**Kick-off: 300 W AC servo motor with holding brake and encoder**

Builders of small assembly and packing machines want a 300 W servo motor that keeps a lifting axis up when the power fails. We plan 6,000 a year.

**Performance**
- 0.95 N m continuous at 3,000 rpm, 2.9 N m peak, 4,000 rpm at most. It runs in a 40 °C room with no fan, bolted to a metal machine.
- Cogging of 0.1 N m peak to peak at most, for slow feeds.
- With no power, the shaft holds 1 N m. The brake only holds a stopped axis.
- The shaft end takes 175 N radially and 145 N axially, either way. Bearings last 15,000 h at 3,000 rpm.

**Fixed by machine and cabinet**
- Flange 76 mm square, four 5.5 mm holes on a 90 mm circle; pilot 70 h7, 3 mm high.
- Shaft end 30 mm from the mounting face, its outer 25 mm to 11 h6, with a 4 mm keyway and M4 end thread.
- One coupling half, fitted, for an open-centred Oldham disc with 9.5 mm grooves.
- Amplifier: up to 190 V, 1.9 A continuous, 5.7 A peak.
- Brake supply: 24 V ±10%, 0.5 A.
- Position input: 8,192 counts a turn, index and three commutation signals; 5 V, 0.3 A.

**Limits, without cables and their ends**
- 205 mm behind the mounting face. Three sides stay within the flange square; the fourth may reach 55 mm from the axis.
- 3.6 kg.
- IP44, against coolant splashes.
- Each jacketed cable takes a 100 N pull, and can be replaced without disturbing bearings or encoder alignment.

**Cost:** €190 at the works.

**Means:** we are a mid-sized motor maker with winding, assembly, machining and press shops. Regular suppliers cover forging, plastics, rubber, sheet metal, powder metal, castings, extrusions, springs, plating, electronics and catalogue parts.

## Design

**What the brief means in numbers**

1. **Loads.** 300 W at 3,000 rpm (314 rad/s) is 0.95 N m. The hard cases are 2.9 N m at 4,000 rpm on 190 V, a power-off hold on worn, greasy linings, and 175 N at the very end of the shaft.

**Fitting motor, brake and encoder into 205 mm**

2. **Brake in front, encoder at the back.** From the flange come the front bearing, brake, stator, rear bearing and encoder. A brake behind the motor would put its 8 W of coil heat beside the encoder. In front, its body also clamps the front bearing's outer ring, which saves a retainer.

3. **An encoder built onto the shaft.** A packaged encoder with its coupling and cover needs about 60 mm. Behind the bracket's seam at 150 mm that makes 210 mm, which is too long. A glass disc on the shaft's tail fits under a 34 mm cover, and the motor ends at 184 mm.

4. **Captive leads.** Sealed round connectors stand some 25 mm off a housing, but only 17 mm is free above the frame. They also cost three connector pairs. Each jacketed lead therefore enters through a low block, 11 mm high. One block shape serves all three leads, so the cost aim buys one die.

**Torque within 1.9 A, without cogging**

5. **Stator.** A hundred 0.5 mm sheets of M400-50A make a stack 66 mm across and 50 mm long. It has 18 slots and six poles, with nine coils of 62 turns in star. I estimate 0.56 N m per ampere when hot, so 1.9 A gives 1.06 N m before friction, and 5.7 A gives 3.2 N m before friction and saturation. Idling hot at 4,000 rpm, the winding makes 0.56/√3 × 419 = 135 V; cold, with stronger magnets, I estimate 148 V. Peak torque at that speed should need about 178 V.

6. **Two rows of magnets.** Eighteen slots make cogging repeat every 20°. Setting the second row 10° on puts it half a wave behind the first, for a loss of 1 − cos 15° = 3% of torque. Skewing the slots by 20° would shift each one 6.1 mm along the stack and make the coils hard to draw in. The twelve NdFeB arcs are glued on and wrapped in glass tape to 34 mm, in a 35 mm bore.

7. **Frame.** Its section is constant, so it is a 97 mm length of 6063 extrusion, front spigot included. A die casting would need a dearer tool and draft along the bore. Grooves on three sides add about 70 mm of perimeter for cooling. The stack is shrunk in with 0.09 mm of interference. When 80 K warmer, aluminium outgrows steel by 11×10⁻⁶ × 66 × 80 = 0.06 mm, so an M3 set screw in a notch backs up the grip. At 2.9 N m it carries 2.9/0.033 = 88 N.

8. **Mass.** Frame and front housing weigh about 0.7 kg in aluminium. In cast iron they would add over 1.1 kg and break the 3.6 kg limit. Front housing, rear bracket and cover are A380 die castings, which suit thin walls and cored rooms at 6,000 a year. Seats, joint faces, threads and some of the holes are machined.

**Holding the load with no power**

9. **Two friction faces.** Six springs press the armature with 6 × 5.15 × 3.8 = 117 N on a lined disc of 23.5 mm mean radius. At friction 0.35 this holds 2 × 0.35 × 117 × 0.0235 = 1.9 N m. At friction 0.22 one face would hold only 0.6 N m; two hold 1.2 N m.

10. **Release.** The coil takes 24/73 = 0.33 A. Hot and at 21.6 V it should pull about 220 N across the 0.2 mm gap, against 124 N of springs. Three ground spacers set the gap, and the linings are ground on their disc to 3.8 mm over all. Armature, disc and plate are stamped and ground. The square brake hub is sintered, which forms its keyway at no extra cost.

**Shaft and bearings**

11. **Front bearing fixed.** A sealed 6201 sits 38 mm behind the shaft's end, and a 6200 lies 133.5 mm further back. The front one carries 175 × 171.5/133.5 = 225 N. With 145 N outward and 50 N from the wave washer, its equivalent load is about 450 N. With a 6.8 kN rating that gives about 19,000 h at 3,000 rpm.

12. **Rear bearing floating.** Warmed by 60 K, the housings outgrow the shaft by 11×10⁻⁶ × 134 × 60 = 0.09 mm. A wave washer takes up this movement, and an O-ring in the seat keeps the outer ring from creeping.

13. **Shaft.** It is C45, turned and then ground between centres. In the 11.5 mm circlip groove, bending reaches 175 × 33/149 = 39 MPa. A notch factor of three makes 116 MPa, under a fatigue limit of about 250 MPa.

14. **Coupling half.** It is turned from 7075 and clamped by one M4 screw. At 3,000 N and friction 0.1 it grips 0.1 × 3,000 × 0.011 = 3.3 N m, more than the peak.

**Reading 8,192 counts**

15. **Disc and chip.** The disc has 1,024 lines. The detector doubles them, and four edges each give 8,192 counts. A shim sets the 0.3 mm reading gap. A key reaches the disc's hub through an 11.5 mm hole in the main board, so the disc is phased with the encoder running.

**Leads and splashes**

16. **Cable entries.** A rubber bush seals each jacket. A cable tie behind it bears on the bush's collar and is meant to take the pull. Power and brake leads are spliced under their blocks; the encoder lead plugs into its board. Toothed washers earth the blocks through the paint. The earth wire has its own screw on the rear bracket.

17. **Seals.** There is a lip seal on the shaft, and nitrile gaskets under the cover and blocks.

**Making**
- Die cast: front housing, rear bracket, cover, blocks. Extruded: frame.
- Stamped: laminations, armature, brake disc and plate.
- Turned: shaft, rotor core, brake body, spacers, encoder base, disc hub, coupling half.
- Moulded: magnet cages, bobbin, emitter holder, cable bushes.
- Die cut: gaskets, labels, insulator.
- Sintered: brake hub. Coiled: brake springs. Etched and populated: two circuit boards.
- Bought: bearings, seal, magnets, wire, linings, code disc, chip, emitter, connectors, screws.

**Assembly**
1. Weld, line and wind the stack; drop it into the heated frame and fit the set screw.
2. Build the rotor with its brake hub, then magnetise and balance it.
3. Slide the shut brake onto the rotor and turn it until the disc takes the hub. Press on the front bearing.
4. Fit the front housing, drawing the brake's tails through its lead hole.
5. Guide the frame over the rotor; add the rear bracket.
6. Build the encoder, phase it and lock the disc.
7. Fit the cover, leads, blocks, earth wire and coupling half.

**Check against the brief**
- Continuous and peak torque, 4,000 rpm on 190 V, 40 °C room: to be tested. Copper loss is about 3 × 1.9² × 3 Ω = 32 W when hot.
- Cogging: to be tested; estimate 0.04 N m, or 0.09 with parallel-oriented magnets.
- Hold 1 N m: met by calculation. With the gap worn to 0.32 mm and friction at 0.22 it is 1.18 N m.
- Brake supply: met, 26.4/73 = 0.36 A of 0.5 A at the upper limit; release at 21.6 V, to be tested.
- Shaft loads and bearing life: met, 116 MPa against 250 MPa, and about 19,000 h against 15,000 h.
- Flange, pilot, shaft and coupling faces: met. Flange 76 mm square, 5.5 mm holes on 90 mm; pilot 70 h7, 3 mm high; shaft end 30 mm out, its outer 25 mm to 11 h6, with 4 mm keyway and M4 thread; coupling tenons 9.5 mm.
- Counts: met by design, 1,024 × 2 × 4 = 8,192. Index and commutation signals: to be tested. Encoder current: about 0.23 A, to be tested.
- Length: met, 184.2 mm of 205 mm with the label. Fourth side: met, 49.4 mm of 55 mm over the screw heads. Other sides: met, 38 mm from the axis.
- Mass: met, 3.2 kg of 3.6 kg.
- IP44: open, to be tested once the frame's end joints are sealed.
- 100 N cable pull: not shown. The thick leads' tie bands are 8.9 mm across and the blocks' mouths 9 mm, so only the tie's head and soft rubber resist. Each tie needs a stiff washer, wider than the mouth, in front of it; then a pull test. Cable replacement: met; the encoder lead needs the cover off, but its disc stays put, and the brake lead's bead of sealant is cut and renewed.
- 6,000 a year: the chosen processes suit it, but winding and assembly times for 500 a month have yet to be worked out.
- €190: not costed; parts, labour and tooling must be added up before release. The shared block, extruded frame, captive leads and catalogue bearings serve it.

**Trade-offs I accept, and points still open**
- The brake has no gap adjuster, so 0.12 mm of wear ends its life. It has no hand release.
- The disc's play on its square hub lets a held shaft rock about 0.6° each way.
- There is no temperature sensor; the amplifier's overload trip must protect the winding. The buyer has still to be asked whether it has one that suits 1.9 A.
- Not accepted, but open: the frame's two end joints have close spigots but no gaskets. Coolant can creep in, so both need a bead of sealant, which isn't in the model yet.
- The chip's pins and track radii must be confirmed on its data sheet before discs are ordered.

design.py (build123d, millimetres) builds the pieces and their assembly, and ends with product, the parts list, where each made piece names the folder of its shop programs. Its other words: bodies: what moves as one, the first standing still; joins: how the copies of a body hold; joints: a tree, each at 0 in the pose drawn; after: joints that move first; stops: copies that meet at the end of a range; springs: their two ends; cables: drawn only; order: each copy with the way it comes from, and how far; show: about six seconds of the product at work; stands: false if it is held, hung or bolted down; mounted: what a wall, door or bench holds; yearly: how many are made in a year; spec: the ratings, loads, sizes and flows of such a product; drives: what moves each axis; tools: tool points with their payload. Part 1 of 3:

FILE: design.py
"""AC servo motor, 300 W at 3,000 rpm, with a spring-applied brake and an optical encoder.

The shaft points to +x and the mounting face is x = 0. Pieces on the axis are built along their own z,
which points to the rear, with y up; a size that ends in _AT is a depth behind the mounting face.
"""

import math
from functools import cache

from build123d import *


# ---- Flange, pilot and shaft end: the faces that the driven machine takes
SQUARE, FLANGE_T, FLANGE_CORNER_D = 76, 8, 100
AXIS_Z = SQUARE / 2
MOUNT_PCD, MOUNT_HOLE = 90, 5.5
PILOT_D, PILOT_H = 70, 3  # 70 h7
SHAFT_D, SHAFT_OUT, SHAFT_PLAY = 11, 30, 0.005  # 11 h6, ground to the middle of 10.989 to 11.000
SHAFT_STEP = 5  # a pulley stops on this step, clear of boss and seal
KEY_W, KEY_DEPTH = 4, 2.5  # keyways for DIN 6885 keys 4 x 4
KEYWAY_L, KEYWAY_END, KEYWAY_ANGLE = 16, 4.5, 60
END_THREAD, END_SINK = (4, 10), 6.7  # thread and its depth

# ---- Shared by many pieces
STOCK, LEAD_IN, FIT_PLAY = 0.6, 0.5, 0.04  # machining stock on castings, entry chamfers, play of spigots
CAST_R = 0.6  # inside corners of castings
PITCH = {2: 0.4, 2.5: 0.45, 3: 0.5, 4: 0.7}
CLEAR = {2: 2.3, 2.5: 2.8, 3: 3.4, 4: 4.5}
PAN_HEAD = {2: (4, 1.6), 2.5: (5, 2.1), 3: (5.6, 2.4), 4: (7, 2.6)}
WASHERS = {"plain": {3: (7, 0.5), 4: (8, 0.5)}, "spring": {3: (5.6, 0.7), 4: (7, 1)}, "toothed": {3: (6, 0.4)}}  # captive ones: diameter and thickness
TIE_PCD, TIE_ANGLE = 80, 58
GASKET_T, GASKET_GAP, GASKET_ROOM = 1, 0.8, 0.2  # as cut, depth of the rebates that squeeze them, and room to spread

# ---- Front housing
FRONT_L, FRONT_DRAFT = 47, 0.8
CHANNEL, CHANNEL_R = 25.2, 3.5  # corner channels for the mounting bolts, at the rear end
NOTCH_W, NOTCH_DEPTH, NOTCH_R = 10.5, 5, 1.5
RECESS_D, RECESS_DEPTH, FRONT_WALL = 64.5, 4, 3.5
BOSS_D, BOSS_R = 45, 2.5
ROOM_D, LOBE, LOBE_D = 68.8, (30.2, 19.2), 6.6  # brake room and the lobes that core its corners
SEAL_D, SEAL_W, SEAL_LAND_D = 22, 4, 20
SPIGOT_D, SPIGOT_H = 70, 3
INNER_BOSS_D, PAD_W, PADS_AT = 39.5, 8, 15
TIE_CORE_D, TIE_CORES_MEET = 2.9, 21  # the front screws' holes are cored from both ends, then drilled

# ---- Frame
FRAME_L, SCOOP, SCOOP_R = 94, 26, 10
GROOVES = [(0, 3.6, 1.3), (5.2, 3.5, 1.7), (10.4, 3.5, 2.3), (16, 4.2, 3.3), (22, 4.4, 3.3)]  # offset, width, depth
UNDER_GROOVES = 3  # the underside has only the inner ones
FRAME_CORED_D, FRAME_REAR_D, TIE_THREAD = 64, 65, (4, 11)
BRACKET_AT = FRONT_L + FRAME_L

# ---- Rear bracket and encoder cover
BRACKET_T, STEP_D, STEP_H = 6.5, 64, 2.5
BRACKET_CORNER_R, BRACKET_EDGE_R, STEP_R = 1.5, 1, 1.5
PLATEAU_D, PLATEAU_H, BASE_PILOT_D = 44.6, 2, 20  # pilots for cover and encoder base
BRACKET_ROOM_D, BRACKET_WEB, REAR_BOSS_D, RIB_T = 59, 3, 36.5, 2.5
EARTH, EARTH_ANGLE, EARTH_LABEL, EARTH_LABEL_PLACE = (30.5, 21), 62, (4.5, 6), (33.8, 13)
TOOTHED_WASHER = (4.3, 8, 0.5)  # DIN 6798 A under the earth terminal, as pressed flat
SEAM_AT = BRACKET_AT + BRACKET_T + STEP_H
COVER_AT, LENGTH = SEAM_AT, 184
COVER_L = LENGTH - COVER_AT
COVER_D, COVER_R, COVER_DRAFT = 50.8, 3.5, 0.9
COVER_END, COVER_BAY = 2.5, (17.6, 25.8)  # end wall, and width and height of the plug's bay
SEAL_BAND = 2.6  # the gasket's width beside the bay
PAD_TOP, PAD_HALF, PAD_FOOT, PAD_BLEND = 29, 22, 19.7, 2
LUG, LUG_D, LUG_T = (17.5, -22.6), 7.5, 3.4
LONG_SCREW, LONG_SINK = (16.5, 22), (6.2, 3.6)
LONG_CORE = (5.3, 24.5)  # the long screws' way is cored from the seam: diameter and depth

# ---- Outlet blocks, leads and labels
BLOCK_L, BLOCK_W, BLOCK_H = 24, 32, 11
BLOCK_WALL, BLOCK_ROOF, BLOCK_RIM = 3.4, 1.6, 1.15  # the rim stands on the housing, round the gasket
BLOCK_SCREW, BLOCK_SINK = (7.25, 11.5), (6.2, 2.4)
BLOCK_GAP = 0.5  # between the brake lead's block and the frame's end face, which stands above its seat
BLOCK_AT = {"brake": FRONT_L - BLOCK_GAP - BLOCK_L / 2, "power": 127, "encoder": 172}
MOUTH_R, MOUTH_L = 4.5, 7.2  # the lead's way into a block
COLLAR_W, COLLAR_T, BUSH_SQUEEZE = 12, 1.2, 0.1
BUSH_L = MOUTH_L + 1.5
LEAD_TIE, LEAD_TIE_HEAD, LEAD_TIE_BITE = (2.5, 0.9), (3.2, 4.2, 4.4), 0.2
SPLICE_WALL, SPLICE_L, SPLICE_SINK, SPLICE_PCD = 0.4, 6, 7.5, 4  # the leads meet the coils' tails in the lead holes
SEALANT_D, SEALANT_L = 10.6, 2.5
THICK_BUSH_BORE, THIN_BUSH_BORE = 7.3, 4.9  # with its lead in it, a bush's wall is squeezed by a fifth
LEAD_HOLE_D, LEAD_HOLE_Y, GROMMET = 11, 2.5, (9.6, 12.2, 5, 0.6)  # grommet: bore, rim, length, rim's height
THICK_LEAD, THIN_LEAD, EARTH_LEAD = 7.5, 5.6, 2.8
POWER_CORE, BRAKE_CORE = 1.9, 1.5
LABEL_T, NAMEPLATE, NAMEPLATE_AT, ENCODER_LABEL = 0.2, (24.5, 30), 86, (21, 18)

# ---- Bearings: bore, outside, width, shoulder of the inner ring
FRONT_BEARING, REAR_BEARING = (12, 32, 10, 18.4), (10, 30, 9, 16.4)  # 6201 and 6200
FRONT_BEARING_AT, REAR_BEARING_AT = 3, 137
BEARING_GRIP, BEARING_RELIEF_D = 0.005, 27  # k5 on the shaft
CREEP_RING, CREEP_GROOVE = (29.5, 1.5), (32.5, 2, 3)  # an O-ring keeps the floating ring from creeping; its groove: diameter, width, depth in the seat
WAVE_GAP, WAVE_T, WAVE_BORE = 1.5, 0.35, 23.5
CLIP_T, CLIP_GROOVE_W, CLIP_GROOVE = 1, 1.1, {12: 11.5, 17: 16.2}  # DIN 471

# ---- Brake: 24 V, 73 ohms. Two faces x 0.35 x 117 N x 23.5 mm hold 1.9 N m, and still 1.2 N m at a friction of 0.22.
# Hot and at 21.6 V the magnet pulls 220 N across the new gap of 0.2, and releases until wear has opened it to 0.32
BRAKE_D, BRAKE_L, BRAKE_BORE = 64, 24, 22
BRAKE_NIP = 0.2  # the body stands this far off the housing's pads, so that its screws clamp the bearing's outer ring
BRAKE_AT = PADS_AT + BRAKE_NIP
BRAKE_PCD = 55
SPRING_PCD, SPACER_PCD = 57, 58
BRAKE_PILOT_H = BRAKE_AT - FRONT_BEARING_AT - FRONT_BEARING[2]
BRAKE_THREAD, SPACER_THREAD, SPACER_ANGLE = (3, 5.5), (3, 6), 30
COIL_GROOVE, COIL_GROOVE_DEPTH, LEAD_SLOT = (33, 50), 20, (8, 7)
POLE_RELIEF = 0.05  # the inner pole lies this much lower: remanence then holds the armature with 50 N against 124 N of springs
BOBBIN_L, BOBBIN_WALL, BOBBIN_PLAY, COIL_D = 18.8, 1, 0.15, 49.1
SPRINGS, SPRING_D, SPRING_WIRE, SPRING_COILS, SPRING_FREE, SPRING_POCKET = 6, 4.6, 0.7, 8, 14, (5, 10)
BRAKE_GAP, ARMATURE_D, ARMATURE_T, PLATE_BORE, PLATE_T, PLATE_GRIND = 0.2, 63, 2.8, 36, 2.3, 0.1
DISC_D, DISC_T, LINING_BORE = 51, 1.8, 43
LINED_DISC_T, GLUE_LINE = 3.8, 0.05  # the linings are ground on the disc to this size over all, within 0.01
LINING_T = (LINED_DISC_T - DISC_T) / 2 - GLUE_LINE
SPACER_D, SPACER_BORE, SPACER_PLAY = 6, 3.2, 0.2
SPACER_L = BRAKE_GAP + ARMATURE_T + LINED_DISC_T
SPRING_L = SPRING_POCKET[1] + BRAKE_GAP
POLE_AT = BRAKE_AT + BRAKE_L
LINING_AT = POLE_AT + BRAKE_GAP + ARMATURE_T
DISC_AT = LINING_AT + LINING_T + GLUE_LINE
PLATE_AT = POLE_AT + SPACER_L
BRAKE_HUB_AT, BRAKE_HUB_L, BRAKE_HUB_AF, BRAKE_HUB_R, BRAKE_HUB_PLAY, BRAKE_KEY_L = 42.7, 9, 22, 3.5, 0.15, 8

# ---- Stator: 18 slots, 6 poles, nine coils of 62 turns in star; hot, 0.56 N m an ampere, 1.9 A rated
STATOR_AT, STATOR_D, STATOR_BORE, SHRINK_FIT = 68, 66, 35, 0.09
SHEETS, SHEET_T, WELDS, WELD_GROOVE_D = 100, 0.5, 3, 2.4
STACK_L = SHEETS * SHEET_T
STATOR_NOTCH, STATOR_SCREW = (3.2, 1.2), (3, 6)  # a set screw under the nameplate stands in this notch and keeps the hot stack from turning
NOTCH_FLOOR = STATOR_D / 2 - STATOR_NOTCH[1]
SLOTS, TOOTH_W, SLOT_MOUTH, SLOT_TIP, SLOT_IN, SLOT_OUT, SLOT_R = 18, 3.2, 2, 18.3, 19, 28, 1.5
LINER_T, LINER_OUT, WEDGE_T, WEDGE_LAP = 0.2, 3, 0.25, 3  # the wedge's legs lap inside the liner, so copper is 3 from iron along every surface
END_TURN, END_TURN_GAP, END_TURN_H, END_TURN_R, CORD_D = (19.8, 30), 3.5, 10, 3.5, 0.8
PAPER_D, PAPER_T, PAPER_H, PAPER_PLAY = (47, 52.5), 0.25, 8.5, 0.04  # between the three phases' end turns

# ---- Rotor
POLES, MAGNET_ARC, MAGNET_SKEW, MAGNET_D, ROTOR_CORE_D, ROTOR_D = 6, 53, 10, 33.4, 28, 34  # the skew cancels the first wave of cogging, and the arc the second
COLLAR_D, HUB_SEAT_D, CORE_SEAT_D, CORE_GRIP, NECK_D, TAIL_D, TIP_D = 19, 17, 14.5, 0.025, 14.2, 8, 6
CORE_CHAMFER, CORE_RELIEF_D = 0.3, 14.2  # the core stops on the square end of the hub's seat, behind a relief groove
CAGE_BORE, CAGE_T, CAGE_RIM, CAGE_FINGER, CAGE_PLAY = 19, 1.6, (1.4, 2), (2.2, 6), 0.04  # rim and fingers: thickness and height
PEG_D, PEG_L, PEG_R, PEG_HOLE = 2.45, 2.5, 11.5, (2.5, 3)  # a peg clocks each cage on the core
TIP_AT, TIP_L, TIP_PLAY, TIP_THREAD = 154.2, 7, 0.01, (3, 8)

# ---- Encoder: 1,024 lines at a pitch of 0.067; the detector doubles them, and their four edges give 8,192 counts a turn.
BASE_AT = SEAM_AT + PLATEAU_H
BASE_D, BASE_T, BASE_BORE, BASE_PILOT_H = 40, 5, 13, 3
BASE_PCD, BASE_ANGLE, BASE_POCKET = 35, 30, (6, 2.5)
HOLDER_AT = BASE_AT + BASE_T
INSULATOR_T, INSULATOR_SLOT = 0.2, 1.2  # a film between the base and the detector board's copper
DETECTOR_AT = HOLDER_AT + INSULATOR_T
DETECTOR_T, DETECTOR_R, DETECTOR_ARC = 1, (6, 19.6), (195, 345)
DETECTOR_SCREW_R, DOWEL_R, DETECTOR_FIXING_ANGLE, DOWEL, DOWEL_HOLE = 16.5, 11.5, 333, (2, 6), 2.05
DOWEL_GRIP = 0.08
CHIP_W, CHIP_H, CHIP_R, CODE_GAP = 5, 0.9, 9.7, 0.3  # the chip's middle lies under the six tracks; the motor's heat closes the gap by 0.06
CODE_AT = DETECTOR_AT + DETECTOR_T + CHIP_H + CODE_GAP
CODE_D, CODE_T, CODE_PLAY = 26, 1, 0.02
SHIM = (6, 12, 0.3)  # DIN 988, picked from 0.1 to 0.5 to set the disc's gap
DISC_HUB_AT = TIP_AT + SHIM[2]
DISC_HUB_D, DISC_BARREL_D, DISC_FLANGE, DISC_HUB_END, DISC_HUB_AF = 10, 9, (14, 1), 2, 8
HOLDER_D, HOLDER_H, HOLDER_SKIRT, HOLDER_WALL, HOLDER_BOSS = 43.4, 11.5, 1.5, 1.4, (17.8, 4.6)
LED_D, LED_L, LED_LENS, LED_RIM, LED_SINK, LED_PITCH, LED_SEAT = 4.7, 5.2, (4, 1.2), (5.4, 0.3), 0.9, 2.54, (7.6, 5.5)  # TO-46 with a lens
BOARD_AT, BOARD_D, BOARD_T = HOLDER_AT + HOLDER_H, 42.6, 1.6
BOARD_BORE = 11.5  # a tubular key reaches the disc hub's flats, and a driver its screw, while the encoder runs
ENCODER_VOLTS, ENCODER_MA = 5, 300
HEADER_PINS, HEADER_PITCH, HEADER_R, HEADER_ANGLE, PIN_HOLE, LED_HOLE, BOARD_HOLE = 9, 1.27, 17.3, 301, 0.65, 0.7, 2.2
STRIP_H, STRIP_HOLE, PIN_W, PIN_GRIP = 4.4, 0.7, 0.4, 0.02  # the socket strip that the header plugs into
PIN_POCKET = (12.8, 2, 1.5)  # room under the header's pins
SOCKET_WAYS, SOCKET_Y, SOCKET, PLUG_GRIP = 14, 13, (16, 4.25, 2.9), 0.04  # JST SH

# ---- Clamp hub: one half of an Oldham coupling
HUB_D, HUB_L, HUB_OUT, HUB_ANGLE = 34.5, 13, 6.5, -42
TENON_W, TENON_H, TENON_BORE = 9.5, 5.5, 20.4
SLIT_W, SLIT_END = 0.5, 12.7
CLAMP_Y, CLAMP_SEAT, CLAMP_SINK = 13, 5.5, 7.5


def polar(r, angle):
    return r * math.cos(math.radians(angle)), r * math.sin(math.radians(angle))


def circle_of(pcd, count, start=0):
    return [polar(pcd / 2, start + 360 * k / count) for k in range(count)]


def pair(point):
    return [(-point[0], point[1]), point]


def corners(point):
    return pair(point) + pair((point[0], -point[1]))[::-1]


def slope(run, angle):
    return run * math.tan(math.radians(angle))


TIE_HOLES = corners(polar(TIE_PCD / 2, TIE_ANGLE))
MOUNT_HOLES = circle_of(MOUNT_PCD, 4, 45)
BRAKE_HOLES = circle_of(BRAKE_PCD, 3)
SPACER_HOLES = circle_of(SPACER_PCD, 3, SPACER_ANGLE)
SPRING_HOLES = circle_of(SPRING_PCD, SPRINGS)
BASE_HOLES = circle_of(BASE_PCD, 3, BASE_ANGLE)
HOLDER_HOLES = pair((HOLDER_BOSS[0], 0))
COVER_HOLES = pair(LUG) + pair(LONG_SCREW)
WELD_GROOVES = circle_of(STATOR_D, WELDS, 30)
BLOCK_HOLES = [*pair((BLOCK_SCREW[0], -BLOCK_SCREW[1])), BLOCK_SCREW]
DETECTOR_SCREWS = pair(polar(DETECTOR_SCREW_R, DETECTOR_FIXING_ANGLE))
DOWELS = pair(polar(DOWEL_R, DETECTOR_FIXING_ANGLE))
LED_HOLES = pair((LED_PITCH / 2, -CHIP_R))
HEADER_PLACE = Pos(*polar(HEADER_R, HEADER_ANGLE)) * Rot(0, 0, HEADER_ANGLE + 90)
HEADER_HOLES = [tuple((HEADER_PLACE * Pos((k - (HEADER_PINS - 1) / 2) * HEADER_PITCH, 0)).position)[:2] for k in range(HEADER_PINS)]


def on_axis(depth, x=0, y=0, turn=0):
    """A place at that depth behind the mounting face, with z to the rear."""
    return Location(Plane((-depth, 0, AXIS_Z), x_dir=(0, -1, 0), z_dir=(-1, 0, 0))) * Pos(x, y) * Rot(0, 0, turn)


FORWARD = Rot(0, 180, 0)
HUB_PLACE = on_axis(-HUB_OUT) * FORWARD * Rot(0, 0, HUB_ANGLE)
# The brake lead's block stands on the drafted top of the front housing.
SEATS = {"brake": Pos(-BLOCK_AT["brake"], 0, SQUARE - slope(BLOCK_AT["brake"] + STOCK, FRONT_DRAFT)) * Rot(0, -FRONT_DRAFT, 0),
         "power": Pos(-BLOCK_AT["power"], 0, SQUARE),
         "encoder": Pos(-BLOCK_AT["encoder"], 0, AXIS_Z + PAD_TOP)}


def seat_places(lead, depth, points):
    """Points of a block's seat, as places in the piece that stands at that depth."""
    return [on_axis(depth).inverse() * SEATS[lead] * Pos(*point) for point in points]


def outline(points, plane=Plane.XY):
    """A sketch through corners (u, v) or (u, v, corner radius)."""
    with BuildSketch(plane) as sketch:
        Polygon(*[p[:2] for p in points], align=None)
        for u, v, radius in (p for p in points if len(p) > 2):
            fillet(sketch.vertices().sort_by_distance((u, v, 0))[0], radius)
    return sketch.sketch


def half_section(points):
    """A sketch through corners (radius, z), to revolve about Z."""
    return outline(points, Plane.XZ)


def tapered(sketch, wide, narrow, angle):
    """The sketch at z = wide, shrinking by that draft on its way to z = narrow."""
    neutral, bodies = Plane((0, 0, wide), z_dir=(0, 0, narrow - wide)), []
    for face in sketch.faces():
        with BuildPart() as body:
            with BuildSketch(Plane.XY.offset(wide)):
                add(face)
            extrude(amount=narrow - wide)
            draft(body.faces() - body.faces().filter_by(Plane.XY), neutral, angle)
        bodies.append(body.part)
    return bodies


def inside_corners(part, z):
    """The edges in which walls meet a floor at that z."""
    return [edge for edge in part.edges() if all(abs((edge @ t).Z - z) < 0.001 for t in (0, 0.5, 1)) and edge.is_interior]


def core_pin(d, narrow, wide, angle):
    """A cored hole, d across at z = narrow."""
    with BuildPart() as pin:
        revolve(half_section([(0, narrow), (d / 2, narrow), (d / 2 + slope(abs(wide - narrow), angle), wide), (0, wide)]), Axis.Z)
    return pin.part


def drill_depth(thread):
    return thread[1] + 3 * PITCH[thread[0]]


def tapped(thread):
    """A blind tapped hole from z = 0 downward: the thread, and the drilled hole under it."""
    d, depth = thread
    r, deep = (d - PITCH[d]) / 2, drill_depth(thread)
    with BuildPart() as hole:
        revolve(half_section([(0, 0), (d / 2, 0), (d / 2, -depth), (r, -depth), (r, -deep), (0, -deep - slope(r, 20))]), Axis.Z)
    return hole.part


def ring(bore, d, length, lead_in=0):
    with BuildPart() as part:
        with BuildSketch():
            Circle(d / 2)
            Circle(bore / 2, mode=Mode.SUBTRACT)
        extrude(amount=length)
        if lead_in:
            chamfer(part.edges().filter_by(GeomType.CIRCLE), lead_in)
    return part.part


# ======== Housings

def screw_notches():
    """Open pockets for the heads of the four front screws."""
    with BuildSketch() as notches:
        for x, y in TIE_HOLES:
            with Locations((x, y + math.copysign(NOTCH_W / 2 + 1, y))):
                SlotOverall(2 * NOTCH_W, NOTCH_W, rotation=90)
            with Locations((x, math.copysign(SQUARE / 2 + 2.1, y))):
                Rectangle(NOTCH_W + 2 * NOTCH_R + 1, 4)
        fillet(notches.vertices().filter_by(lambda v: abs(v.Y) < SQUARE / 2 + 1 and abs(v.Y) > SQUARE / 2 and abs(abs(v.X) - TIE_HOLES[1][0]) < NOTCH_W / 2 + 0.1), NOTCH_R)
    return tapered(notches.sketch, -STOCK, NOTCH_DEPTH, 3)


@cache
def front_casting():
    rear, floor, pads = FRONT_L + STOCK, RECESS_DEPTH + FRONT_WALL, PADS_AT + STOCK
    seat_r, seat_z = FRONT_BEARING[1] / 2, FRONT_BEARING_AT + STOCK
    with BuildSketch() as flange:
        Rectangle(SQUARE, SQUARE)
        Circle(FLANGE_CORNER_D / 2, mode=Mode.INTERSECT)
        fillet(flange.vertices(), 3)
    with BuildSketch() as channels:
        with Locations(corners((CHANNEL + 10, CHANNEL + 10))):
            RectangleRounded(20, 20, CHANNEL_R)
    with BuildSketch() as room:
        Circle(ROOM_D / 2)
        with Locations(corners(LOBE)):
            Circle(LOBE_D / 2)
        fillet(room.vertices().filter_by(lambda v: 1 < abs(v.Y) and math.hypot(v.X, v.Y) < ROOM_D / 2 + 0.01), 2)
    with BuildSketch() as boss:
        Circle(INNER_BOSS_D / 2 + 0.4)
        with PolarLocations(BRAKE_PCD / 2 + 2, 3):
            SlotOverall(PAD_W + 4, PAD_W + 0.8)
        with PolarLocations(BRAKE_PCD / 2 - 2, 6):
            Rectangle(19, RIB_T + 0.8)
    with BuildPart() as casting:
        add(tapered(flange.sketch, -STOCK, rear, FRONT_DRAFT))
        add(tapered(channels.sketch, rear, FLANGE_T, FRONT_DRAFT), mode=Mode.SUBTRACT)
        add(screw_notches(), mode=Mode.SUBTRACT)
        # Pilot ring and bearing boss, with the recess between them
        add(core_pin(PILOT_D + STOCK, -PILOT_H - STOCK, -STOCK, 3))
        top = -PILOT_H - STOCK
        revolve(half_section([(0, top), (RECESS_D / 2, top), (RECESS_D / 2 - 0.6, RECESS_DEPTH, 0.8), (BOSS_D / 2 + 0.7, RECESS_DEPTH, 0.8),
                              (BOSS_D / 2, -PILOT_H, BOSS_R), (0, -PILOT_H)]), Axis.Z, mode=Mode.SUBTRACT)
        # Brake room, inner boss, ribs and the brake's three pads
        add(tapered(room.sketch, rear, floor, 1.5), mode=Mode.SUBTRACT)
        add(tapered(boss.sketch, floor, pads, 3))
        with Locations(BRAKE_HOLES):
            add(core_pin(CLEAR[3], RECESS_DEPTH, pads, 2.5), mode=Mode.SUBTRACT)
        with Locations(TIE_HOLES):
            for mouth, angle in ((NOTCH_DEPTH, 2.3), (rear, 1.3)):
                add(core_pin(TIE_CORE_D, TIE_CORES_MEET, mouth, angle), mode=Mode.SUBTRACT)
        # Cored seats of the seal and the bearing
        revolve(half_section([(0, -PILOT_H), (SEAL_D / 2 - 0.3, -PILOT_H), (SEAL_D / 2 - 0.6, SEAL_W - PILOT_H - STOCK), (SEAL_LAND_D / 2 - 0.5, SEAL_W - PILOT_H - STOCK),
                              (SEAL_LAND_D / 2 - 0.3, seat_z - 0.8), (seat_r - 0.8, seat_z, 0.8), (seat_r - 0.25, pads), (0, pads)]), Axis.Z, mode=Mode.SUBTRACT)
        for z in (floor, FLANGE_T, NOTCH_DEPTH):
            fillet(inside_corners(casting.part, z), CAST_R)
    return casting.part


# Turned faces of the front housing, as (radius, z) from the open end inward
FRONT_PILOT = [(PILOT_D / 2 - LEAD_IN, -PILOT_H), (PILOT_D / 2, LEAD_IN - PILOT_H), (PILOT_D / 2, 0), (FLANGE_CORNER_D / 2 + 1, 0)]
SEAL_SEAT = [(SEAL_D / 2 + LEAD_IN, -PILOT_H), (SEAL_D / 2, LEAD_IN - PILOT_H), (SEAL_D / 2, SEAL_W - PILOT_H), (SEAL_LAND_D / 2, SEAL_W - PILOT_H)]
SPIGOT_SEAT = [(SPIGOT_D / 2 + LEAD_IN, FRONT_L), (SPIGOT_D / 2, FRONT_L - LEAD_IN), (SPIGOT_D / 2, FRONT_L - SPIGOT_H - 0.5), (ROOM_D / 2 - 1, FRONT_L - SPIGOT_H - 0.5)]
FRONT_SEAT = [(FRONT_BEARING[1] / 2 + LEAD_IN, PADS_AT), (FRONT_BEARING[1] / 2, PADS_AT - LEAD_IN), (FRONT_BEARING[1] / 2, FRONT_BEARING_AT), (BEARING_RELIEF_D / 2, FRONT_BEARING_AT),
              (BEARING_RELIEF_D / 2 - 0.5, FRONT_BEARING_AT - 0.5), (SEAL_LAND_D / 2, FRONT_BEARING_AT - 0.5), (SEAL_LAND_D / 2, SEAL_W - PILOT_H)]
PAD_FACE_R = BRAKE_D / 2 + 0.6


def bored(profile):
    """What a boring bar takes out inside a profile."""
    return half_section([(0, profile[0][1]), *profile, (0, profile[-1][1])])


def make_front_housing():
    far = FLANGE_CORNER_D / 2 + 1
    with BuildPart() as housing:
        add(front_casting())
        revolve(half_section([(0, -PILOT_H), *FRONT_PILOT, (far, -2 * PILOT_H), (0, -2 * PILOT_H)]), Axis.Z, mode=Mode.SUBTRACT)
        split(bisect_by=Plane.XY.offset(FRONT_L), keep=Keep.BOTTOM)
        with Locations((0, 0, PADS_AT + 1)):
            Cylinder(PAD_FACE_R, 2, mode=Mode.SUBTRACT)
        for profile in (SEAL_SEAT, SPIGOT_SEAT, FRONT_SEAT):
            revolve(bored(profile), Axis.Z, mode=Mode.SUBTRACT)
        with Locations(MOUNT_HOLES):
            Hole(MOUNT_HOLE / 2)
        with Locations(TIE_HOLES):
            Hole(CLEAR[4] / 2)
        with Locations(seat_places("brake", 0, BLOCK_HOLES)):
            Hole(3 / 2, 9)
        with Locations(seat_places("brake", 0, [(0, LEAD_HOLE_Y)])):
            Hole(LEAD_HOLE_D / 2, 6)
    return housing.part


def scooped_square(corner_r=0.6):
    """Outline of frame and rear bracket: the scoops let a key reach the mounting bolts."""
    with BuildSketch() as square:
        Rectangle(SQUARE, SQUARE)
        with Locations(corners((SCOOP + 15, SCOOP + 15))):
            RectangleRounded(30, 30, SCOOP_R, mode=Mode.SUBTRACT)
        fillet([v for v in square.vertices() if max(abs(v.X), abs(v.Y)) > SQUARE / 2 - 0.01], corner_r)
    return square.sketch


def frame_section():
    with BuildSketch() as section:
        add(scooped_square())
        for turn, grooves in ((0, GROOVES), (180, GROOVES), (270, GROOVES[:UNDER_GROOVES])):
            for offset, width, depth in grooves:
                with Locations([Rot(0, 0, turn) * Pos(SQUARE / 2 - depth + 4, side) for side in {offset, -offset}]):
                    RectangleRounded(8, width, min(depth - 0.5, 1.6), mode=Mode.SUBTRACT)
        tips = [v for v in section.vertices() if max(abs(v.X), -v.Y) > SQUARE / 2 - 0.01 and min(abs(v.X), abs(v.Y)) < SCOOP - 1]
        fillet(tips, 0.45)
        Circle(FRAME_CORED_D / 2, mode=Mode.SUBTRACT)
    return section.sketch


STATOR_STOP = STATOR_AT + STACK_L - FRONT_L
FRAME_SPIGOT = [((SPIGOT_D - FIT_PLAY) / 2 - LEAD_IN, -SPIGOT_H), ((SPIGOT_D - FIT_PLAY) / 2, LEAD_IN - SPIGOT_H), ((SPIGOT_D - FIT_PLAY) / 2, 0), (FLANGE_CORNER_D / 2 - 2, 0)]
FRAME_BORE = [(STATOR_D / 2 + LEAD_IN, -SPIGOT_H), (STATOR_D / 2, LEAD_IN - SPIGOT_H), (STATOR_D / 2, STATOR_STOP - 2), (STATOR_D / 2 + 0.25, STATOR_STOP - 1),
              (STATOR_D / 2 + 0.25, STATOR_STOP), (FRAME_REAR_D / 2, STATOR_STOP), (FRAME_REAR_D / 2, FRAME_L - LEAD_IN), (FRAME_REAR_D / 2 + LEAD_IN, FRAME_L)]


def make_frame():
    with BuildPart() as frame:
        with BuildSketch(Plane.XY.offset(-SPIGOT_H)):
            add(frame_section())
        extrude(amount=FRAME_L + SPIGOT_H)
        revolve(half_section([*FRAME_SPIGOT, (FRAME_SPIGOT[-1][0], -SPIGOT_H)]), Axis.Z, mode=Mode.SUBTRACT)
        revolve(bored(FRAME_BORE), Axis.Z, mode=Mode.SUBTRACT)
        with Locations([Pos(x, y) * FORWARD for x, y in TIE_HOLES] + [Pos(x, y, FRAME_L) for x, y in TIE_HOLES]):
            add(tapped(TIE_THREAD), mode=Mode.SUBTRACT)
        with Locations(seat_places("power", FRONT_L, BLOCK_HOLES)):
            Hole(3 / 2, 9)
        with Locations(seat_places("power", FRONT_L, [(0, LEAD_HOLE_Y)])):
            Hole(LEAD_HOLE_D / 2, 7)
        with Locations(Pos(0, SQUARE / 2, NAMEPLATE_AT - FRONT_L) * Rot(-90, 0, 0)):
            Hole(STATOR_SCREW[0] / 2, 7)
    return frame.part


def pad_outline(top, grow=0):
    """The raised pad that carries the encoder lead's block."""
    return outline([*pair((PAD_FOOT + grow, 0)), (PAD_HALF + grow, top, 1.2), (-PAD_HALF - grow, top, 1.2)])


def lug_outlines(d):
    with BuildSketch() as lugs:
        for x, y in pair(LUG):
            SlotCenterPoint((0.85 * x, 0.85 * y), (x, y), d)
    return lugs.sketch


SEAM_Z = BRACKET_T + STEP_H
BEARING_Z = REAR_BEARING_AT - BRACKET_AT
WASHER_FLOOR = BEARING_Z + REAR_BEARING[2] + WAVE_GAP
BASE_THREAD = (2.5, 6.5)


@cache
def bracket_casting():
    floor, back = SEAM_Z - BRACKET_WEB, SEAM_Z + PLATEAU_H + STOCK
    seat_r = REAR_BEARING[1] / 2
    with BuildSketch() as seats:
        add(pad_outline(PAD_TOP + 0.4, 0.4))
        add(lug_outlines(LUG_D + 0.8))
    with BuildSketch() as ribs:
        with PolarLocations(BRACKET_ROOM_D / 2 - 5, 6, BASE_ANGLE):
            Rectangle(14, RIB_T + 0.8)
    with BuildSketch() as bosses:
        Circle(REAR_BOSS_D / 2 + 0.6)
        with Locations(BASE_HOLES):
            Circle(3.9)
    with BuildSketch() as posts:
        with Locations(COVER_HOLES):
            Circle(3.8)
    with BuildPart() as casting:
        add(tapered(scooped_square(BRACKET_CORNER_R), -STOCK, BRACKET_T, 1.8))
        fillet(casting.edges().group_by(Axis.Z)[-1], BRACKET_EDGE_R)
        revolve(half_section([(0, BRACKET_T), (STEP_D / 2, BRACKET_T), (STEP_D / 2 - slope(STEP_H + STOCK, 2.5), SEAM_Z + STOCK, STEP_R), (0, SEAM_Z + STOCK)]), Axis.Z)
        add(tapered(seats.sketch, BRACKET_T, SEAM_Z + STOCK, 2.5))
        add(core_pin(PLATEAU_D + STOCK, back, SEAM_Z + STOCK, 4))
        add(core_pin(FRAME_REAR_D + STOCK, -SPIGOT_H - STOCK, -STOCK, 3))
        # Cored room with the bearing boss and six ribs
        revolve(half_section([(0, -SPIGOT_H - STOCK), (BRACKET_ROOM_D / 2 + 0.6, -SPIGOT_H - STOCK), (BRACKET_ROOM_D / 2, floor, 1.5), (0, floor)]), Axis.Z, mode=Mode.SUBTRACT)
        add(tapered(ribs.sketch, floor, 1, 3.5))
        add(tapered(posts.sketch, floor, -2.5, 3.5))
        add(tapered(bosses.sketch, floor, BEARING_Z - STOCK, 3))
        for z in (floor, BRACKET_T):
            fillet(inside_corners(casting.part, z), CAST_R)
        revolve(half_section([(0, BEARING_Z - STOCK), (seat_r - 0.25, BEARING_Z - STOCK), (seat_r - 0.8, WASHER_FLOOR - STOCK, 0.8), (BASE_PILOT_D / 2 - 0.3, WASHER_FLOOR - STOCK),
                              (BASE_PILOT_D / 2 - 0.75, back), (0, back)]), Axis.Z, mode=Mode.SUBTRACT)
    return casting.part


BRACKET_SPIGOT = [((FRAME_REAR_D - FIT_PLAY) / 2 - LEAD_IN, -SPIGOT_H), ((FRAME_REAR_D - FIT_PLAY) / 2, LEAD_IN - SPIGOT_H), ((FRAME_REAR_D - FIT_PLAY) / 2, 0), (FLANGE_CORNER_D / 2 - 2, 0)]
REAR_SEAT_R = (REAR_BEARING[1] + 0.02) / 2  # G6: the ring floats
REAR_SEAT = [(REAR_SEAT_R + LEAD_IN, BEARING_Z), (REAR_SEAT_R, BEARING_Z + LEAD_IN), (REAR_SEAT_R, WASHER_FLOOR), (BASE_PILOT_D / 2, WASHER_FLOOR),
             (BASE_PILOT_D / 2, SEAM_Z + PLATEAU_H - LEAD_IN), (BASE_PILOT_D / 2 + LEAD_IN, SEAM_Z + PLATEAU_H)]
BRACKET_BACK = [(PLATEAU_D / 2 - 0.4, SEAM_Z + PLATEAU_H), (PLATEAU_D / 2, SEAM_Z + PLATEAU_H - 0.4), (PLATEAU_D / 2, SEAM_Z), (SQUARE / 2 + 1, SEAM_Z)]
BOSS_FACE_R = BRACKET_ROOM_D / 2 - 4
COVER_THREAD = (3, 7)


def make_rear_bracket():
    back = SEAM_Z + PLATEAU_H
    with BuildPart() as bracket:
        add(bracket_casting())
        revolve(half_section([(0, BEARING_Z), (BOSS_FACE_R, BEARING_Z), (BOSS_FACE_R, -SPIGOT_H), *BRACKET_SPIGOT, (BRACKET_SPIGOT[-1][0], BEARING_Z - 2), (0, BEARING_Z - 2)]), Axis.Z, mode=Mode.SUBTRACT)
        revolve(half_section([(0, back), *BRACKET_BACK, (BRACKET_BACK[-1][0], back + 2), (0, back + 2)]), Axis.Z, mode=Mode.SUBTRACT)
        revolve(bored(REAR_SEAT), Axis.Z, mode=Mode.SUBTRACT)
        with Locations((0, 0, BEARING_Z + CREEP_GROOVE[2])):
            Cylinder(CREEP_GROOVE[0] / 2, CREEP_GROOVE[1], align=(Align.CENTER, Align.CENTER, Align.MIN), mode=Mode.SUBTRACT)
        with Locations(TIE_HOLES):
            Hole(CLEAR[4] / 2)
        with Locations(EARTH):
            Hole(4 / 2)
        with Locations([(x, y, SEAM_Z) for x, y in COVER_HOLES]):
            add(tapped(COVER_THREAD), mode=Mode.SUBTRACT)
        with Locations([(x, y, back) for x, y in BASE_HOLES]):
            add(tapped(BASE_THREAD), mode=Mode.SUBTRACT)
    return bracket.part


def cover_mouth():
    with BuildSketch() as mouth:
        Circle(PLATEAU_D / 2 + 0.1)
        with Locations((0, COVER_BAY[1] / 2)):
            RectangleRounded(*COVER_BAY, 2.5)
        fillet(mouth.vertices().filter_by(lambda v: v.Y > 1 and abs(math.hypot(v.X, v.Y) - PLATEAU_D / 2) < 0.2), 1.5)
    return mouth.sketch


def cover_seal(grow=0):
    """Outline of the cover's sealing face; the lugs and the pad's corners outside it stand on the bracket."""
    with BuildSketch() as seal:
        Circle(COVER_D / 2 + grow)
        Rectangle(COVER_BAY[0] + 2 * (SEAL_BAND + grow), PAD_TOP + 6 * grow, align=(Align.CENTER, Align.MIN))
    return seal.sketch


@cache
def cover_casting():
    with BuildPart() as casting:
        revolve(half_section([(0, 0), (COVER_D / 2, 0), (COVER_D / 2 - slope(COVER_L, COVER_DRAFT), COVER_L, COVER_R), (0, COVER_L)]), Axis.Z)
        add(tapered(pad_outline(PAD_TOP + 0.8), 0, COVER_L + 5, COVER_DRAFT))
        fillet(casting.edges().filter_by(lambda edge: edge.geom_type not in (GeomType.LINE, GeomType.CIRCLE) and 5 < edge.center().Y < 20), PAD_BLEND)
        split(bisect_by=Plane.XY.offset(COVER_L), keep=Keep.BOTTOM)
        add(tapered(lug_outlines(LUG_D), 0, LUG_T, 3))
        add(tapered(cover_mouth(), 0, COVER_L - COVER_END, 1.7), mode=Mode.SUBTRACT)
        for z in (LUG_T, COVER_L - COVER_END):
            fillet(inside_corners(casting.part, z), CAST_R)
        with Locations(pair(LUG)):
            add(core_pin(CLEAR[3], LUG_T, 0, 4), mode=Mode.SUBTRACT)
        with Locations(pair(LONG_SCREW)):
            add(core_pin(LONG_SINK[0], COVER_L - LONG_SINK[1], COVER_L, 4), mode=Mode.SUBTRACT)
            add(core_pin(LONG_CORE[0], LONG_CORE[1], 0, 1.2), mode=Mode.SUBTRACT)
        extrude(cover_seal(GASKET_ROOM), amount=GASKET_GAP, mode=Mode.SUBTRACT)
    return casting.part


PAD_THREAD = (3, 6)


def make_encoder_cover():
    with BuildPart() as cover:
        add(cover_casting())
        split(bisect_by=Plane.XZ.offset(-PAD_TOP), keep=Keep.TOP)
        with Locations(pair(LONG_SCREW)):
            Hole(CLEAR[3] / 2)
        with Locations(seat_places("encoder", COVER_AT, BLOCK_HOLES)):
            add(tapped(PAD_THREAD), mode=Mode.SUBTRACT)
        with Locations(seat_places("encoder", COVER_AT, [(0, LEAD_HOLE_Y)])):
            Hole(LEAD_HOLE_D / 2, 6)
    return cover.part


def block_room():
    """Inside of an outlet block at its underside, past the screw bosses."""
    x, y, near = BLOCK_L / 2 - BLOCK_WALL, BLOCK_W / 2 - BLOCK_WALL, MOUTH_L - BLOCK_W / 2 + 1
    boss = (BLOCK_SCREW[0] - 4.8, BLOCK_SCREW[1] - 4.8)
    return [(-x, near, 1.5), (x, near, 1.5), (x, boss[1], 1.5), (*boss, 3), (boss[0], y, 1.5), (-x, y, 1.5)]


def mouth_section(grow=0):
    """The arch that the lead comes in by, seen along the lead, over the seat."""
    with BuildSketch(Plane.XZ) as arch:
        with BuildLine():
            r = MOUTH_R + grow
            foot, top = (r + slope(MOUTH_R, 3), 0), (r, MOUTH_R)
            Polyline((-top[0], top[1]), (-foot[0], 0), foot, top)
            ThreePointArc(top, (0, MOUTH_R + r), (-top[0], top[1]))
        make_face()
    return arch.sketch


def block_body():
    with BuildPart() as body:
        with BuildSketch():
            RectangleRounded(BLOCK_L, BLOCK_W, 1.2)
        extrude(amount=BLOCK_H, taper=1.5)
        fillet(body.edges().group_by(Axis.Z)[-1], 0.5)
    return body.part


def block_hollow():
    with BuildPart() as hollow:
        add(tapered(outline(block_room()), 0, BLOCK_H - BLOCK_ROOF, 3.3))
        fillet(hollow.edges().group_by(Axis.Z)[-1], CAST_R)
        extrude(mouth_section().moved(Pos(0, MOUTH_L + 2 - BLOCK_W / 2)), amount=MOUTH_L + 2, dir=(0, -1, 0))
        with BuildSketch():
            RectangleRounded(BLOCK_L - 2 * BLOCK_RIM, BLOCK_W - 2 * BLOCK_RIM, 1)
        extrude(amount=GASKET_GAP)
    return hollow.part


def make_outlet_block():
    floor = BLOCK_H - BLOCK_SINK[1]
    with BuildPart() as block:
        add(block_body())
        add(block_hollow(), mode=Mode.SUBTRACT)
        with Locations(BLOCK_HOLES):
            add(core_pin(BLOCK_SINK[0], floor, BLOCK_H, 3), mode=Mode.SUBTRACT)
            add(core_pin(3.2, GASKET_GAP, floor, 2.5), mode=Mode.SUBTRACT)
    return block.part


def make_grommet():
    bore, rim, length, rim_h = GROMMET
    with BuildPart() as grommet:
        revolve(half_section([(bore / 2, -length), (LEAD_HOLE_D / 2 - 0.2, -length), (LEAD_HOLE_D / 2 + 0.05, 0.5 - length), (LEAD_HOLE_D / 2 + 0.05, 0), (rim / 2, 0), (rim / 2, rim_h), (bore / 2, rim_h, 0.5)]), Axis.Z)
    return grommet.part


def cable_bush(bore):
    with BuildPart() as bush:
        extrude(mouth_section(BUSH_SQUEEZE), amount=BUSH_L, dir=(0, 1, 0))
        with BuildSketch(Plane.XZ.offset(-BUSH_L)):
            with Locations((0, MOUTH_R)):
                RectangleRounded(COLLAR_W, 2 * MOUTH_R, 1)
        extrude(amount=-COLLAR_T)
        with Locations(Pos(0, 0, MOUTH_R) * Rot(90, 0, 0)):
            Hole(bore / 2)
    return bush.part


def make_cable_bush():
    return cable_bush(THICK_BUSH_BORE)


def make_brake_lead_bush():
    return cable_bush(THIN_BUSH_BORE)


def lead_tie(lead):
    """A cable tie, drawn into the jacket and cut off at its head; z lies along the lead."""
    bore = lead - 2 * LEAD_TIE_BITE
    with BuildPart() as tie:
        add(ring(bore, bore + 2 * LEAD_TIE[1], LEAD_TIE[0]))
        with Locations((bore / 2 + LEAD_TIE[1] / 2, 0)):
            Box(*LEAD_TIE_HEAD, align=(Align.MIN, Align.CENTER, Align.MIN))
    return tie.part


def splice(core_d):
    return ring(core_d, core_d + 2 * SPLICE_WALL, SPLICE_L)


def make_sealant():
    """The bead round the brake lead: it covers the bush and the edge of the block's mouth, down to the housing."""
    r, rim = THIN_LEAD / 2, SEALANT_D / 2
    with BuildPart() as bead:
        revolve(half_section([(r, 0), (rim, 0), (rim - 0.4, SEALANT_L / 2, 1), (r + 0.3, SEALANT_L), (r, SEALANT_L)]), Axis.Z)
        split(bisect_by=Plane.XZ.offset(MOUTH_R), keep=Keep.BOTTOM)
    return bead.part


def block_gasket_outline():
    """Open at the mouth, where both its ends press on the bush."""
    x, y, gap = BLOCK_L / 2 - BLOCK_RIM - GASKET_ROOM, BLOCK_W / 2 - BLOCK_RIM - GASKET_ROOM, MOUTH_R + 0.2
    room = block_room()
    return [(-x, -y, 1.2), (-gap, -y), (-gap, room[0][1]), *room[:1], *room[:1:-1], room[1], (gap, room[0][1]), (gap, -y), (x, -y, 1.2), (x, y, 1.2), (-x, y, 1.2)]


def make_block_gasket():
    with BuildPart() as gasket:
        with BuildSketch():
            add(outline(block_gasket_outline()))
            with Locations(BLOCK_HOLES):
                Circle(3.2 / 2, mode=Mode.SUBTRACT)
        extrude(amount=GASKET_T)
    return gasket.part


def make_cover_gasket():
    with BuildPart() as gasket:
        with BuildSketch():
            add(cover_seal())
            add(cover_mouth(), mode=Mode.SUBTRACT)
        extrude(amount=GASKET_T)
    return gasket.part


def label(size, corner_r=1.5):
    with BuildPart() as film:
        with BuildSketch():
            RectangleRounded(*size, corner_r)
        extrude(amount=LABEL_T)
    return film.part


def make_nameplate():
    return label(NAMEPLATE)


def make_encoder_label():
    return label(ENCODER_LABEL)


def make_earth_label():
    return label(EARTH_LABEL, 0.5)


# ======== Shaft, rotor and clamp hub

FRONT_SEAT_END, CORE_END, REAR_SEAT_END = FRONT_BEARING_AT + FRONT_BEARING[2], STATOR_AT + STACK_L, REAR_BEARING_AT + REAR_BEARING[2] + 0.5
# Steps of the shaft from its tip: diameter, from
SHAFT_STEPS = [(SHAFT_D - SHAFT_PLAY, -SHAFT_OUT, -SHAFT_STEP), (FRONT_BEARING[0] + BEARING_GRIP, -SHAFT_STEP, FRONT_SEAT_END), (COLLAR_D, FRONT_SEAT_END, BRAKE_HUB_AT),
               (HUB_SEAT_D - 0.02, BRAKE_HUB_AT, STATOR_AT), (CORE_SEAT_D + CORE_GRIP, STATOR_AT, CORE_END), (NECK_D, CORE_END, REAR_BEARING_AT),
               (REAR_BEARING[0] + BEARING_GRIP, REAR_BEARING_AT, REAR_SEAT_END), (TAIL_D, REAR_SEAT_END, TIP_AT), (TIP_D - TIP_PLAY, TIP_AT, TIP_AT + TIP_L)]
SHAFT_GROOVES = [(CLIP_GROOVE[12], FRONT_BEARING_AT - CLIP_GROOVE_W), (CLIP_GROOVE[HUB_SEAT_D], BRAKE_HUB_AT + BRAKE_HUB_L), (CORE_RELIEF_D, STATOR_AT)]  # diameter, front flank
KEYWAYS = [(SHAFT_D, KEYWAY_END + KEYWAY_L / 2 - SHAFT_OUT, KEYWAY_L), (HUB_SEAT_D, BRAKE_HUB_AT + BRAKE_HUB_L / 2, BRAKE_KEY_L)]  # diameter, middle, length
TIP_SINK, TIP_CHAMFER, STEP_CHAMFER = 4, 0.7, 0.3


def shaft_profile():
    """(radius, z) from tip to tail; each step has a lead-in on the side that a piece comes from."""
    tip, tail = SHAFT_STEPS[0][0] / 2, SHAFT_STEPS[-1][0] / 2
    points = [(tip - TIP_CHAMFER, -SHAFT_OUT), (tip, TIP_CHAMFER - SHAFT_OUT)]
    for (before, _, z), (after, _, _) in zip(SHAFT_STEPS, SHAFT_STEPS[1:]):
        low, high = sorted((before / 2, after / 2))
        lead = STEP_CHAMFER if high - low > 2 * STEP_CHAMFER else high - low  # a low step is all lead-in
        step = [(low, z), *[(high - lead, z)] * (lead == STEP_CHAMFER), (high, z + math.copysign(lead, after - before))]
        points += step if after > before else step[::-1]
    return points + [(tail, TIP_AT + TIP_L - STEP_CHAMFER), (tail - STEP_CHAMFER, TIP_AT + TIP_L)]


def make_shaft():
    tail = TIP_AT + TIP_L
    with BuildPart() as shaft:
        revolve(bored(shaft_profile()), Axis.Z)
        for d, z in SHAFT_GROOVES:
            with Locations((0, 0, z)):
                add(ring(d, COLLAR_D, CLIP_GROOVE_W), mode=Mode.SUBTRACT)
        for d, middle, length in KEYWAYS:
            with BuildSketch(Plane((d / 2 - KEY_DEPTH, 0, middle), x_dir=(0, 0, 1), z_dir=(1, 0, 0))):
                SlotOverall(length, KEY_W)
            extrude(amount=KEY_DEPTH + 1, mode=Mode.SUBTRACT)
        # Tapped centre holes with 60 degree seats
        for place, thread, sink in ((Pos(0, 0, -SHAFT_OUT) * FORWARD, END_THREAD, END_SINK), (Pos(0, 0, tail), TIP_THREAD, TIP_SINK)):
            with Locations(place):
                add(tapped(thread), mode=Mode.SUBTRACT)
                Cone(0, sink / 2, slope(sink / 2, 60), align=(Align.CENTER, Align.CENTER, Align.MAX), mode=Mode.SUBTRACT)
    return shaft.part


# The cages' places on the core: the rear one is turned by the skew
CAGE_PLACES = [FORWARD, Pos(0, 0, STACK_L) * Rot(0, 0, MAGNET_SKEW)]
PEG_PLACES = [place * Pos(PEG_R, 0) for place in CAGE_PLACES]

def make_rotor_core():
    with BuildPart() as core:
        add(ring(CORE_SEAT_D, ROTOR_CORE_D, STACK_L, CORE_CHAMFER))
        with Locations(PEG_PLACES):
            Hole(PEG_HOLE[0] / 2, PEG_HOLE[1])
    return core.part


def make_magnet_cage():
    """End ring of a row of magnets: its fingers space them, and its rim holds the balancing putty. z = 0 lies on the core."""
    r, half_gap = MAGNET_D / 2, (360 / POLES - MAGNET_ARC) / 2
    inner = ROTOR_CORE_D / 2 + CAGE_PLAY
    with BuildSketch() as fingers:
        with PolarLocations(0, POLES, 180 / POLES):
            Polygon(*[(x, side * (slope(x, half_gap) - CAGE_PLAY)) for x, side in ((inner, -1), (inner + CAGE_FINGER[0], -1), (inner + CAGE_FINGER[0], 1), (inner, 1))], align=None)
    top = CAGE_T + CAGE_RIM[1]
    with BuildPart() as cage:
        revolve(half_section([(CAGE_BORE / 2, 0), (r, 0), (r - 0.1, top), (r - CAGE_RIM[0] + 0.1, top), (r - CAGE_RIM[0], CAGE_T, 0.5), (CAGE_BORE / 2 + 0.05, CAGE_T)]), Axis.Z)
        add(tapered(fingers.sketch, 0, -CAGE_FINGER[1], 0.6))
        peg = [(0, 0), (PEG_D / 2, 0), (PEG_D / 2 - 0.03, 0.4 - PEG_L), (PEG_D / 2 - 0.4, -PEG_L), (0, -PEG_L)]
        revolve(half_section([(PEG_R + u, z) for u, z in peg]), Axis((PEG_R, 0, 0), (0, 0, 1)))
    return cage.part


def make_magnet():
    with BuildPart() as magnet:
        with BuildSketch():
            Circle(MAGNET_D / 2)
            Circle(ROTOR_CORE_D / 2 + 0.03, mode=Mode.SUBTRACT)  # the glue line
            Polygon((0, 0), polar(MAGNET_D, -MAGNET_ARC / 2), polar(MAGNET_D, MAGNET_ARC / 2), align=None, mode=Mode.INTERSECT)
        extrude(amount=STACK_L / 2)
    return magnet.part


def make_magnet_wrap():
    return ring(MAGNET_D, ROTOR_D, STACK_L)


HUB_PROFILE = [(SHAFT_D / 2 + 0.3, 0), (HUB_D / 2 - 0.3, 0), (HUB_D / 2, 0.3), (HUB_D / 2, HUB_L + TENON_H), (TENON_BORE / 2, HUB_L + TENON_H),
               (TENON_BORE / 2, HUB_L), (SHAFT_D / 2, HUB_L), (SHAFT_D / 2, 0.3)]


def make_clamp_hub():
    with BuildPart() as hub:
        revolve(half_section(HUB_PROFILE), Axis.Z)
        with BuildSketch(Plane.XY.offset(HUB_L)):
            Rectangle(HUB_D + 2, HUB_D + 2)
            Rectangle(HUB_D + 2, TENON_W, mode=Mode.SUBTRACT)
        extrude(amount=TENON_H, mode=Mode.SUBTRACT)
        with Locations((0, -SLIT_END, 0)):
            Box(SLIT_W, HUB_D, HUB_L, align=(Align.CENTER, Align.MIN, Align.MIN), mode=Mode.SUBTRACT)
        # The clamp screw: counterbore and clearance on one side of the slit, thread on the other
        for start, d, length in ((-CLAMP_SEAT, CLAMP_SINK, -HUB_D / 2), (0, CLEAR[4], -HUB_D / 2), (0, 4, HUB_D / 2)):
            with BuildSketch(Plane.YZ.offset(start)):
                with Locations((CLAMP_Y, HUB_L / 2)):
                    Circle(d / 2)
            extrude(amount=length, mode=Mode.SUBTRACT)
    return hub.part


# ======== Stator

def slot_half(x, inset=0):
    """Half the width of a slot between parallel teeth, x from the axis."""
    return slope(x, 180 / SLOTS) - (TOOTH_W / 2 + inset) / math.cos(math.pi / SLOTS)


def slot_body(start, inset=0):
    end = SLOT_OUT - inset
    return [(start, -slot_half(start, inset)), (end, -slot_half(end, inset), SLOT_R - inset), (end, slot_half(end, inset), SLOT_R - inset), (start, slot_half(start, inset))]


SLOT = [(STATOR_BORE / 2 - 1, -SLOT_MOUTH / 2), (SLOT_TIP, -SLOT_MOUTH / 2), *slot_body(SLOT_IN), (SLOT_TIP, SLOT_MOUTH / 2), (STATOR_BORE / 2 - 1, SLOT_MOUTH / 2)]
NOTCH = pair((STATOR_NOTCH[0] / 2, NOTCH_FLOOR)) + pair((STATOR_NOTCH[0] / 2, STATOR_D / 2 + 1))[::-1]


def make_lamination():
    with BuildPart() as sheet:
        with BuildSketch():
            Circle((STATOR_D + SHRINK_FIT) / 2)
            Circle(STATOR_BORE / 2, mode=Mode.SUBTRACT)
            with PolarLocations(0, SLOTS):
                add(outline(SLOT), mode=Mode.SUBTRACT)
            with Locations(WELD_GROOVES):
                Circle(WELD_GROOVE_D / 2, mode=Mode.SUBTRACT)
            add(outline(NOTCH), mode=Mode.SUBTRACT)
        extrude(amount=SHEET_T)
    return sheet.part


def make_slot_liner():
    with BuildPart() as liner:
        with BuildSketch(Plane.XY.offset(-LINER_OUT)):
            add(outline(slot_body(SLOT_IN)))
            add(outline(slot_body(SLOT_IN - 1, LINER_T)), mode=Mode.SUBTRACT)
        extrude(amount=STACK_L + 2 * LINER_OUT)
    return liner.part


def wedge_section():
    """A U that lies on the tooth tips, with its legs inside the liner."""
    end = SLOT_IN + WEDGE_LAP
    half = [(x, slot_half(x, inset)) for x, inset in ((SLOT_IN, LINER_T), (end, LINER_T), (end, LINER_T + WEDGE_T), (SLOT_IN + WEDGE_T, LINER_T + WEDGE_T))]
    return outline(half + [(x, -y) for x, y in half[::-1]])


def make_slot_wedge():
    with BuildPart() as wedge:
        with BuildSketch(Plane.XY.offset(-LINER_OUT)):
            add(wedge_section())
        extrude(amount=STACK_L + 2 * LINER_OUT)
    return wedge.part


END_TURN_Z = (-END_TURN_GAP - END_TURN_H / 2, STACK_L + END_TURN_GAP + END_TURN_H / 2)
PAPER_Z = (END_TURN_Z[0] - END_TURN_H / 2, END_TURN_Z[1] + END_TURN_H / 2 - PAPER_H)


def phase_paper(d, play=0):
    return ring(d - PAPER_T - play, d + PAPER_T + play, PAPER_H)


def make_star_winding():
    with BuildPart() as winding:
        with BuildSketch(Plane.XY.offset(END_TURN_Z[0])):
            with PolarLocations(0, SLOTS):
                add(outline(slot_body(END_TURN[0] + 0.2, LINER_T)))
                add(wedge_section(), mode=Mode.SUBTRACT)
        extrude(amount=END_TURN_Z[1] - END_TURN_Z[0])
        with BuildSketch(Plane.XZ):
            with Locations([(sum(END_TURN) / 2, z) for z in END_TURN_Z]):
                RectangleRounded(END_TURN[1] - END_TURN[0], END_TURN_H, END_TURN_R)
        revolve(axis=Axis.Z)
        with Locations([(0, 0, z) for z in PAPER_Z]):
            add([phase_paper(d, PAPER_PLAY) for d in PAPER_D], mode=Mode.SUBTRACT)
    return winding.part


def make_lacing():
    with BuildPart() as loop:
        with BuildSketch():
            RectangleRounded(END_TURN[1] - END_TURN[0] + 2 * CORD_D, END_TURN_H + 2 * CORD_D, END_TURN_R + CORD_D)
            RectangleRounded(END_TURN[1] - END_TURN[0], END_TURN_H, END_TURN_R, mode=Mode.SUBTRACT)
        extrude(amount=CORD_D, both=True)
    return loop.part


# ======== Brake

BRAKE_PILOT_R = (FRONT_BEARING[1] - FIT_PLAY) / 2
COIL_R = sum(COIL_GROOVE) / 4
BRAKE_OUTSIDE = [(BRAKE_PILOT_R - 0.4, -BRAKE_PILOT_H), (BRAKE_PILOT_R, 0.4 - BRAKE_PILOT_H), (BRAKE_PILOT_R, 0), (BRAKE_D / 2 - LEAD_IN, 0), (BRAKE_D / 2, LEAD_IN),
                 (BRAKE_D / 2, BRAKE_L - 0.3), (BRAKE_D / 2 - 0.3, BRAKE_L)]
POLE_FACE = [(COIL_R, BRAKE_L), (COIL_R, BRAKE_L - POLE_RELIEF), (BRAKE_BORE / 2, BRAKE_L - POLE_RELIEF)]
BRAKE_INSIDE = [(BEARING_RELIEF_D / 2, -BRAKE_PILOT_H), (BEARING_RELIEF_D / 2, 1 - BRAKE_PILOT_H), (BRAKE_BORE / 2, 1 - BRAKE_PILOT_H)]


def make_brake_body():
    with BuildPart() as body:
        revolve(half_section(BRAKE_OUTSIDE + POLE_FACE + BRAKE_INSIDE[::-1]), Axis.Z)
        with Locations((0, 0, BRAKE_L - COIL_GROOVE_DEPTH)):
            add(ring(*COIL_GROOVE, COIL_GROOVE_DEPTH), mode=Mode.SUBTRACT)
        with Locations((0, COIL_R, BRAKE_L)):
            Box(LEAD_SLOT[0], BRAKE_D / 2, LEAD_SLOT[1], align=(Align.CENTER, Align.MIN, Align.MAX), mode=Mode.SUBTRACT)
        with Locations([(x, y, BRAKE_L) for x, y in SPRING_HOLES]):
            Hole(SPRING_POCKET[0] / 2, SPRING_POCKET[1])
        with Locations([(x, y, BRAKE_L) for x, y in SPACER_HOLES]):
            add(tapped(SPACER_THREAD), mode=Mode.SUBTRACT)
        with Locations([Pos(x, y) * FORWARD for x, y in BRAKE_HOLES]):
            add(tapped(BRAKE_THREAD), mode=Mode.SUBTRACT)
    return body.part


BOBBIN_IN, BOBBIN_OUT = COIL_GROOVE[0] / 2 + BOBBIN_PLAY, COIL_GROOVE[1] / 2 - BOBBIN_PLAY
BARREL_R = BOBBIN_IN + BOBBIN_WALL + 0.1
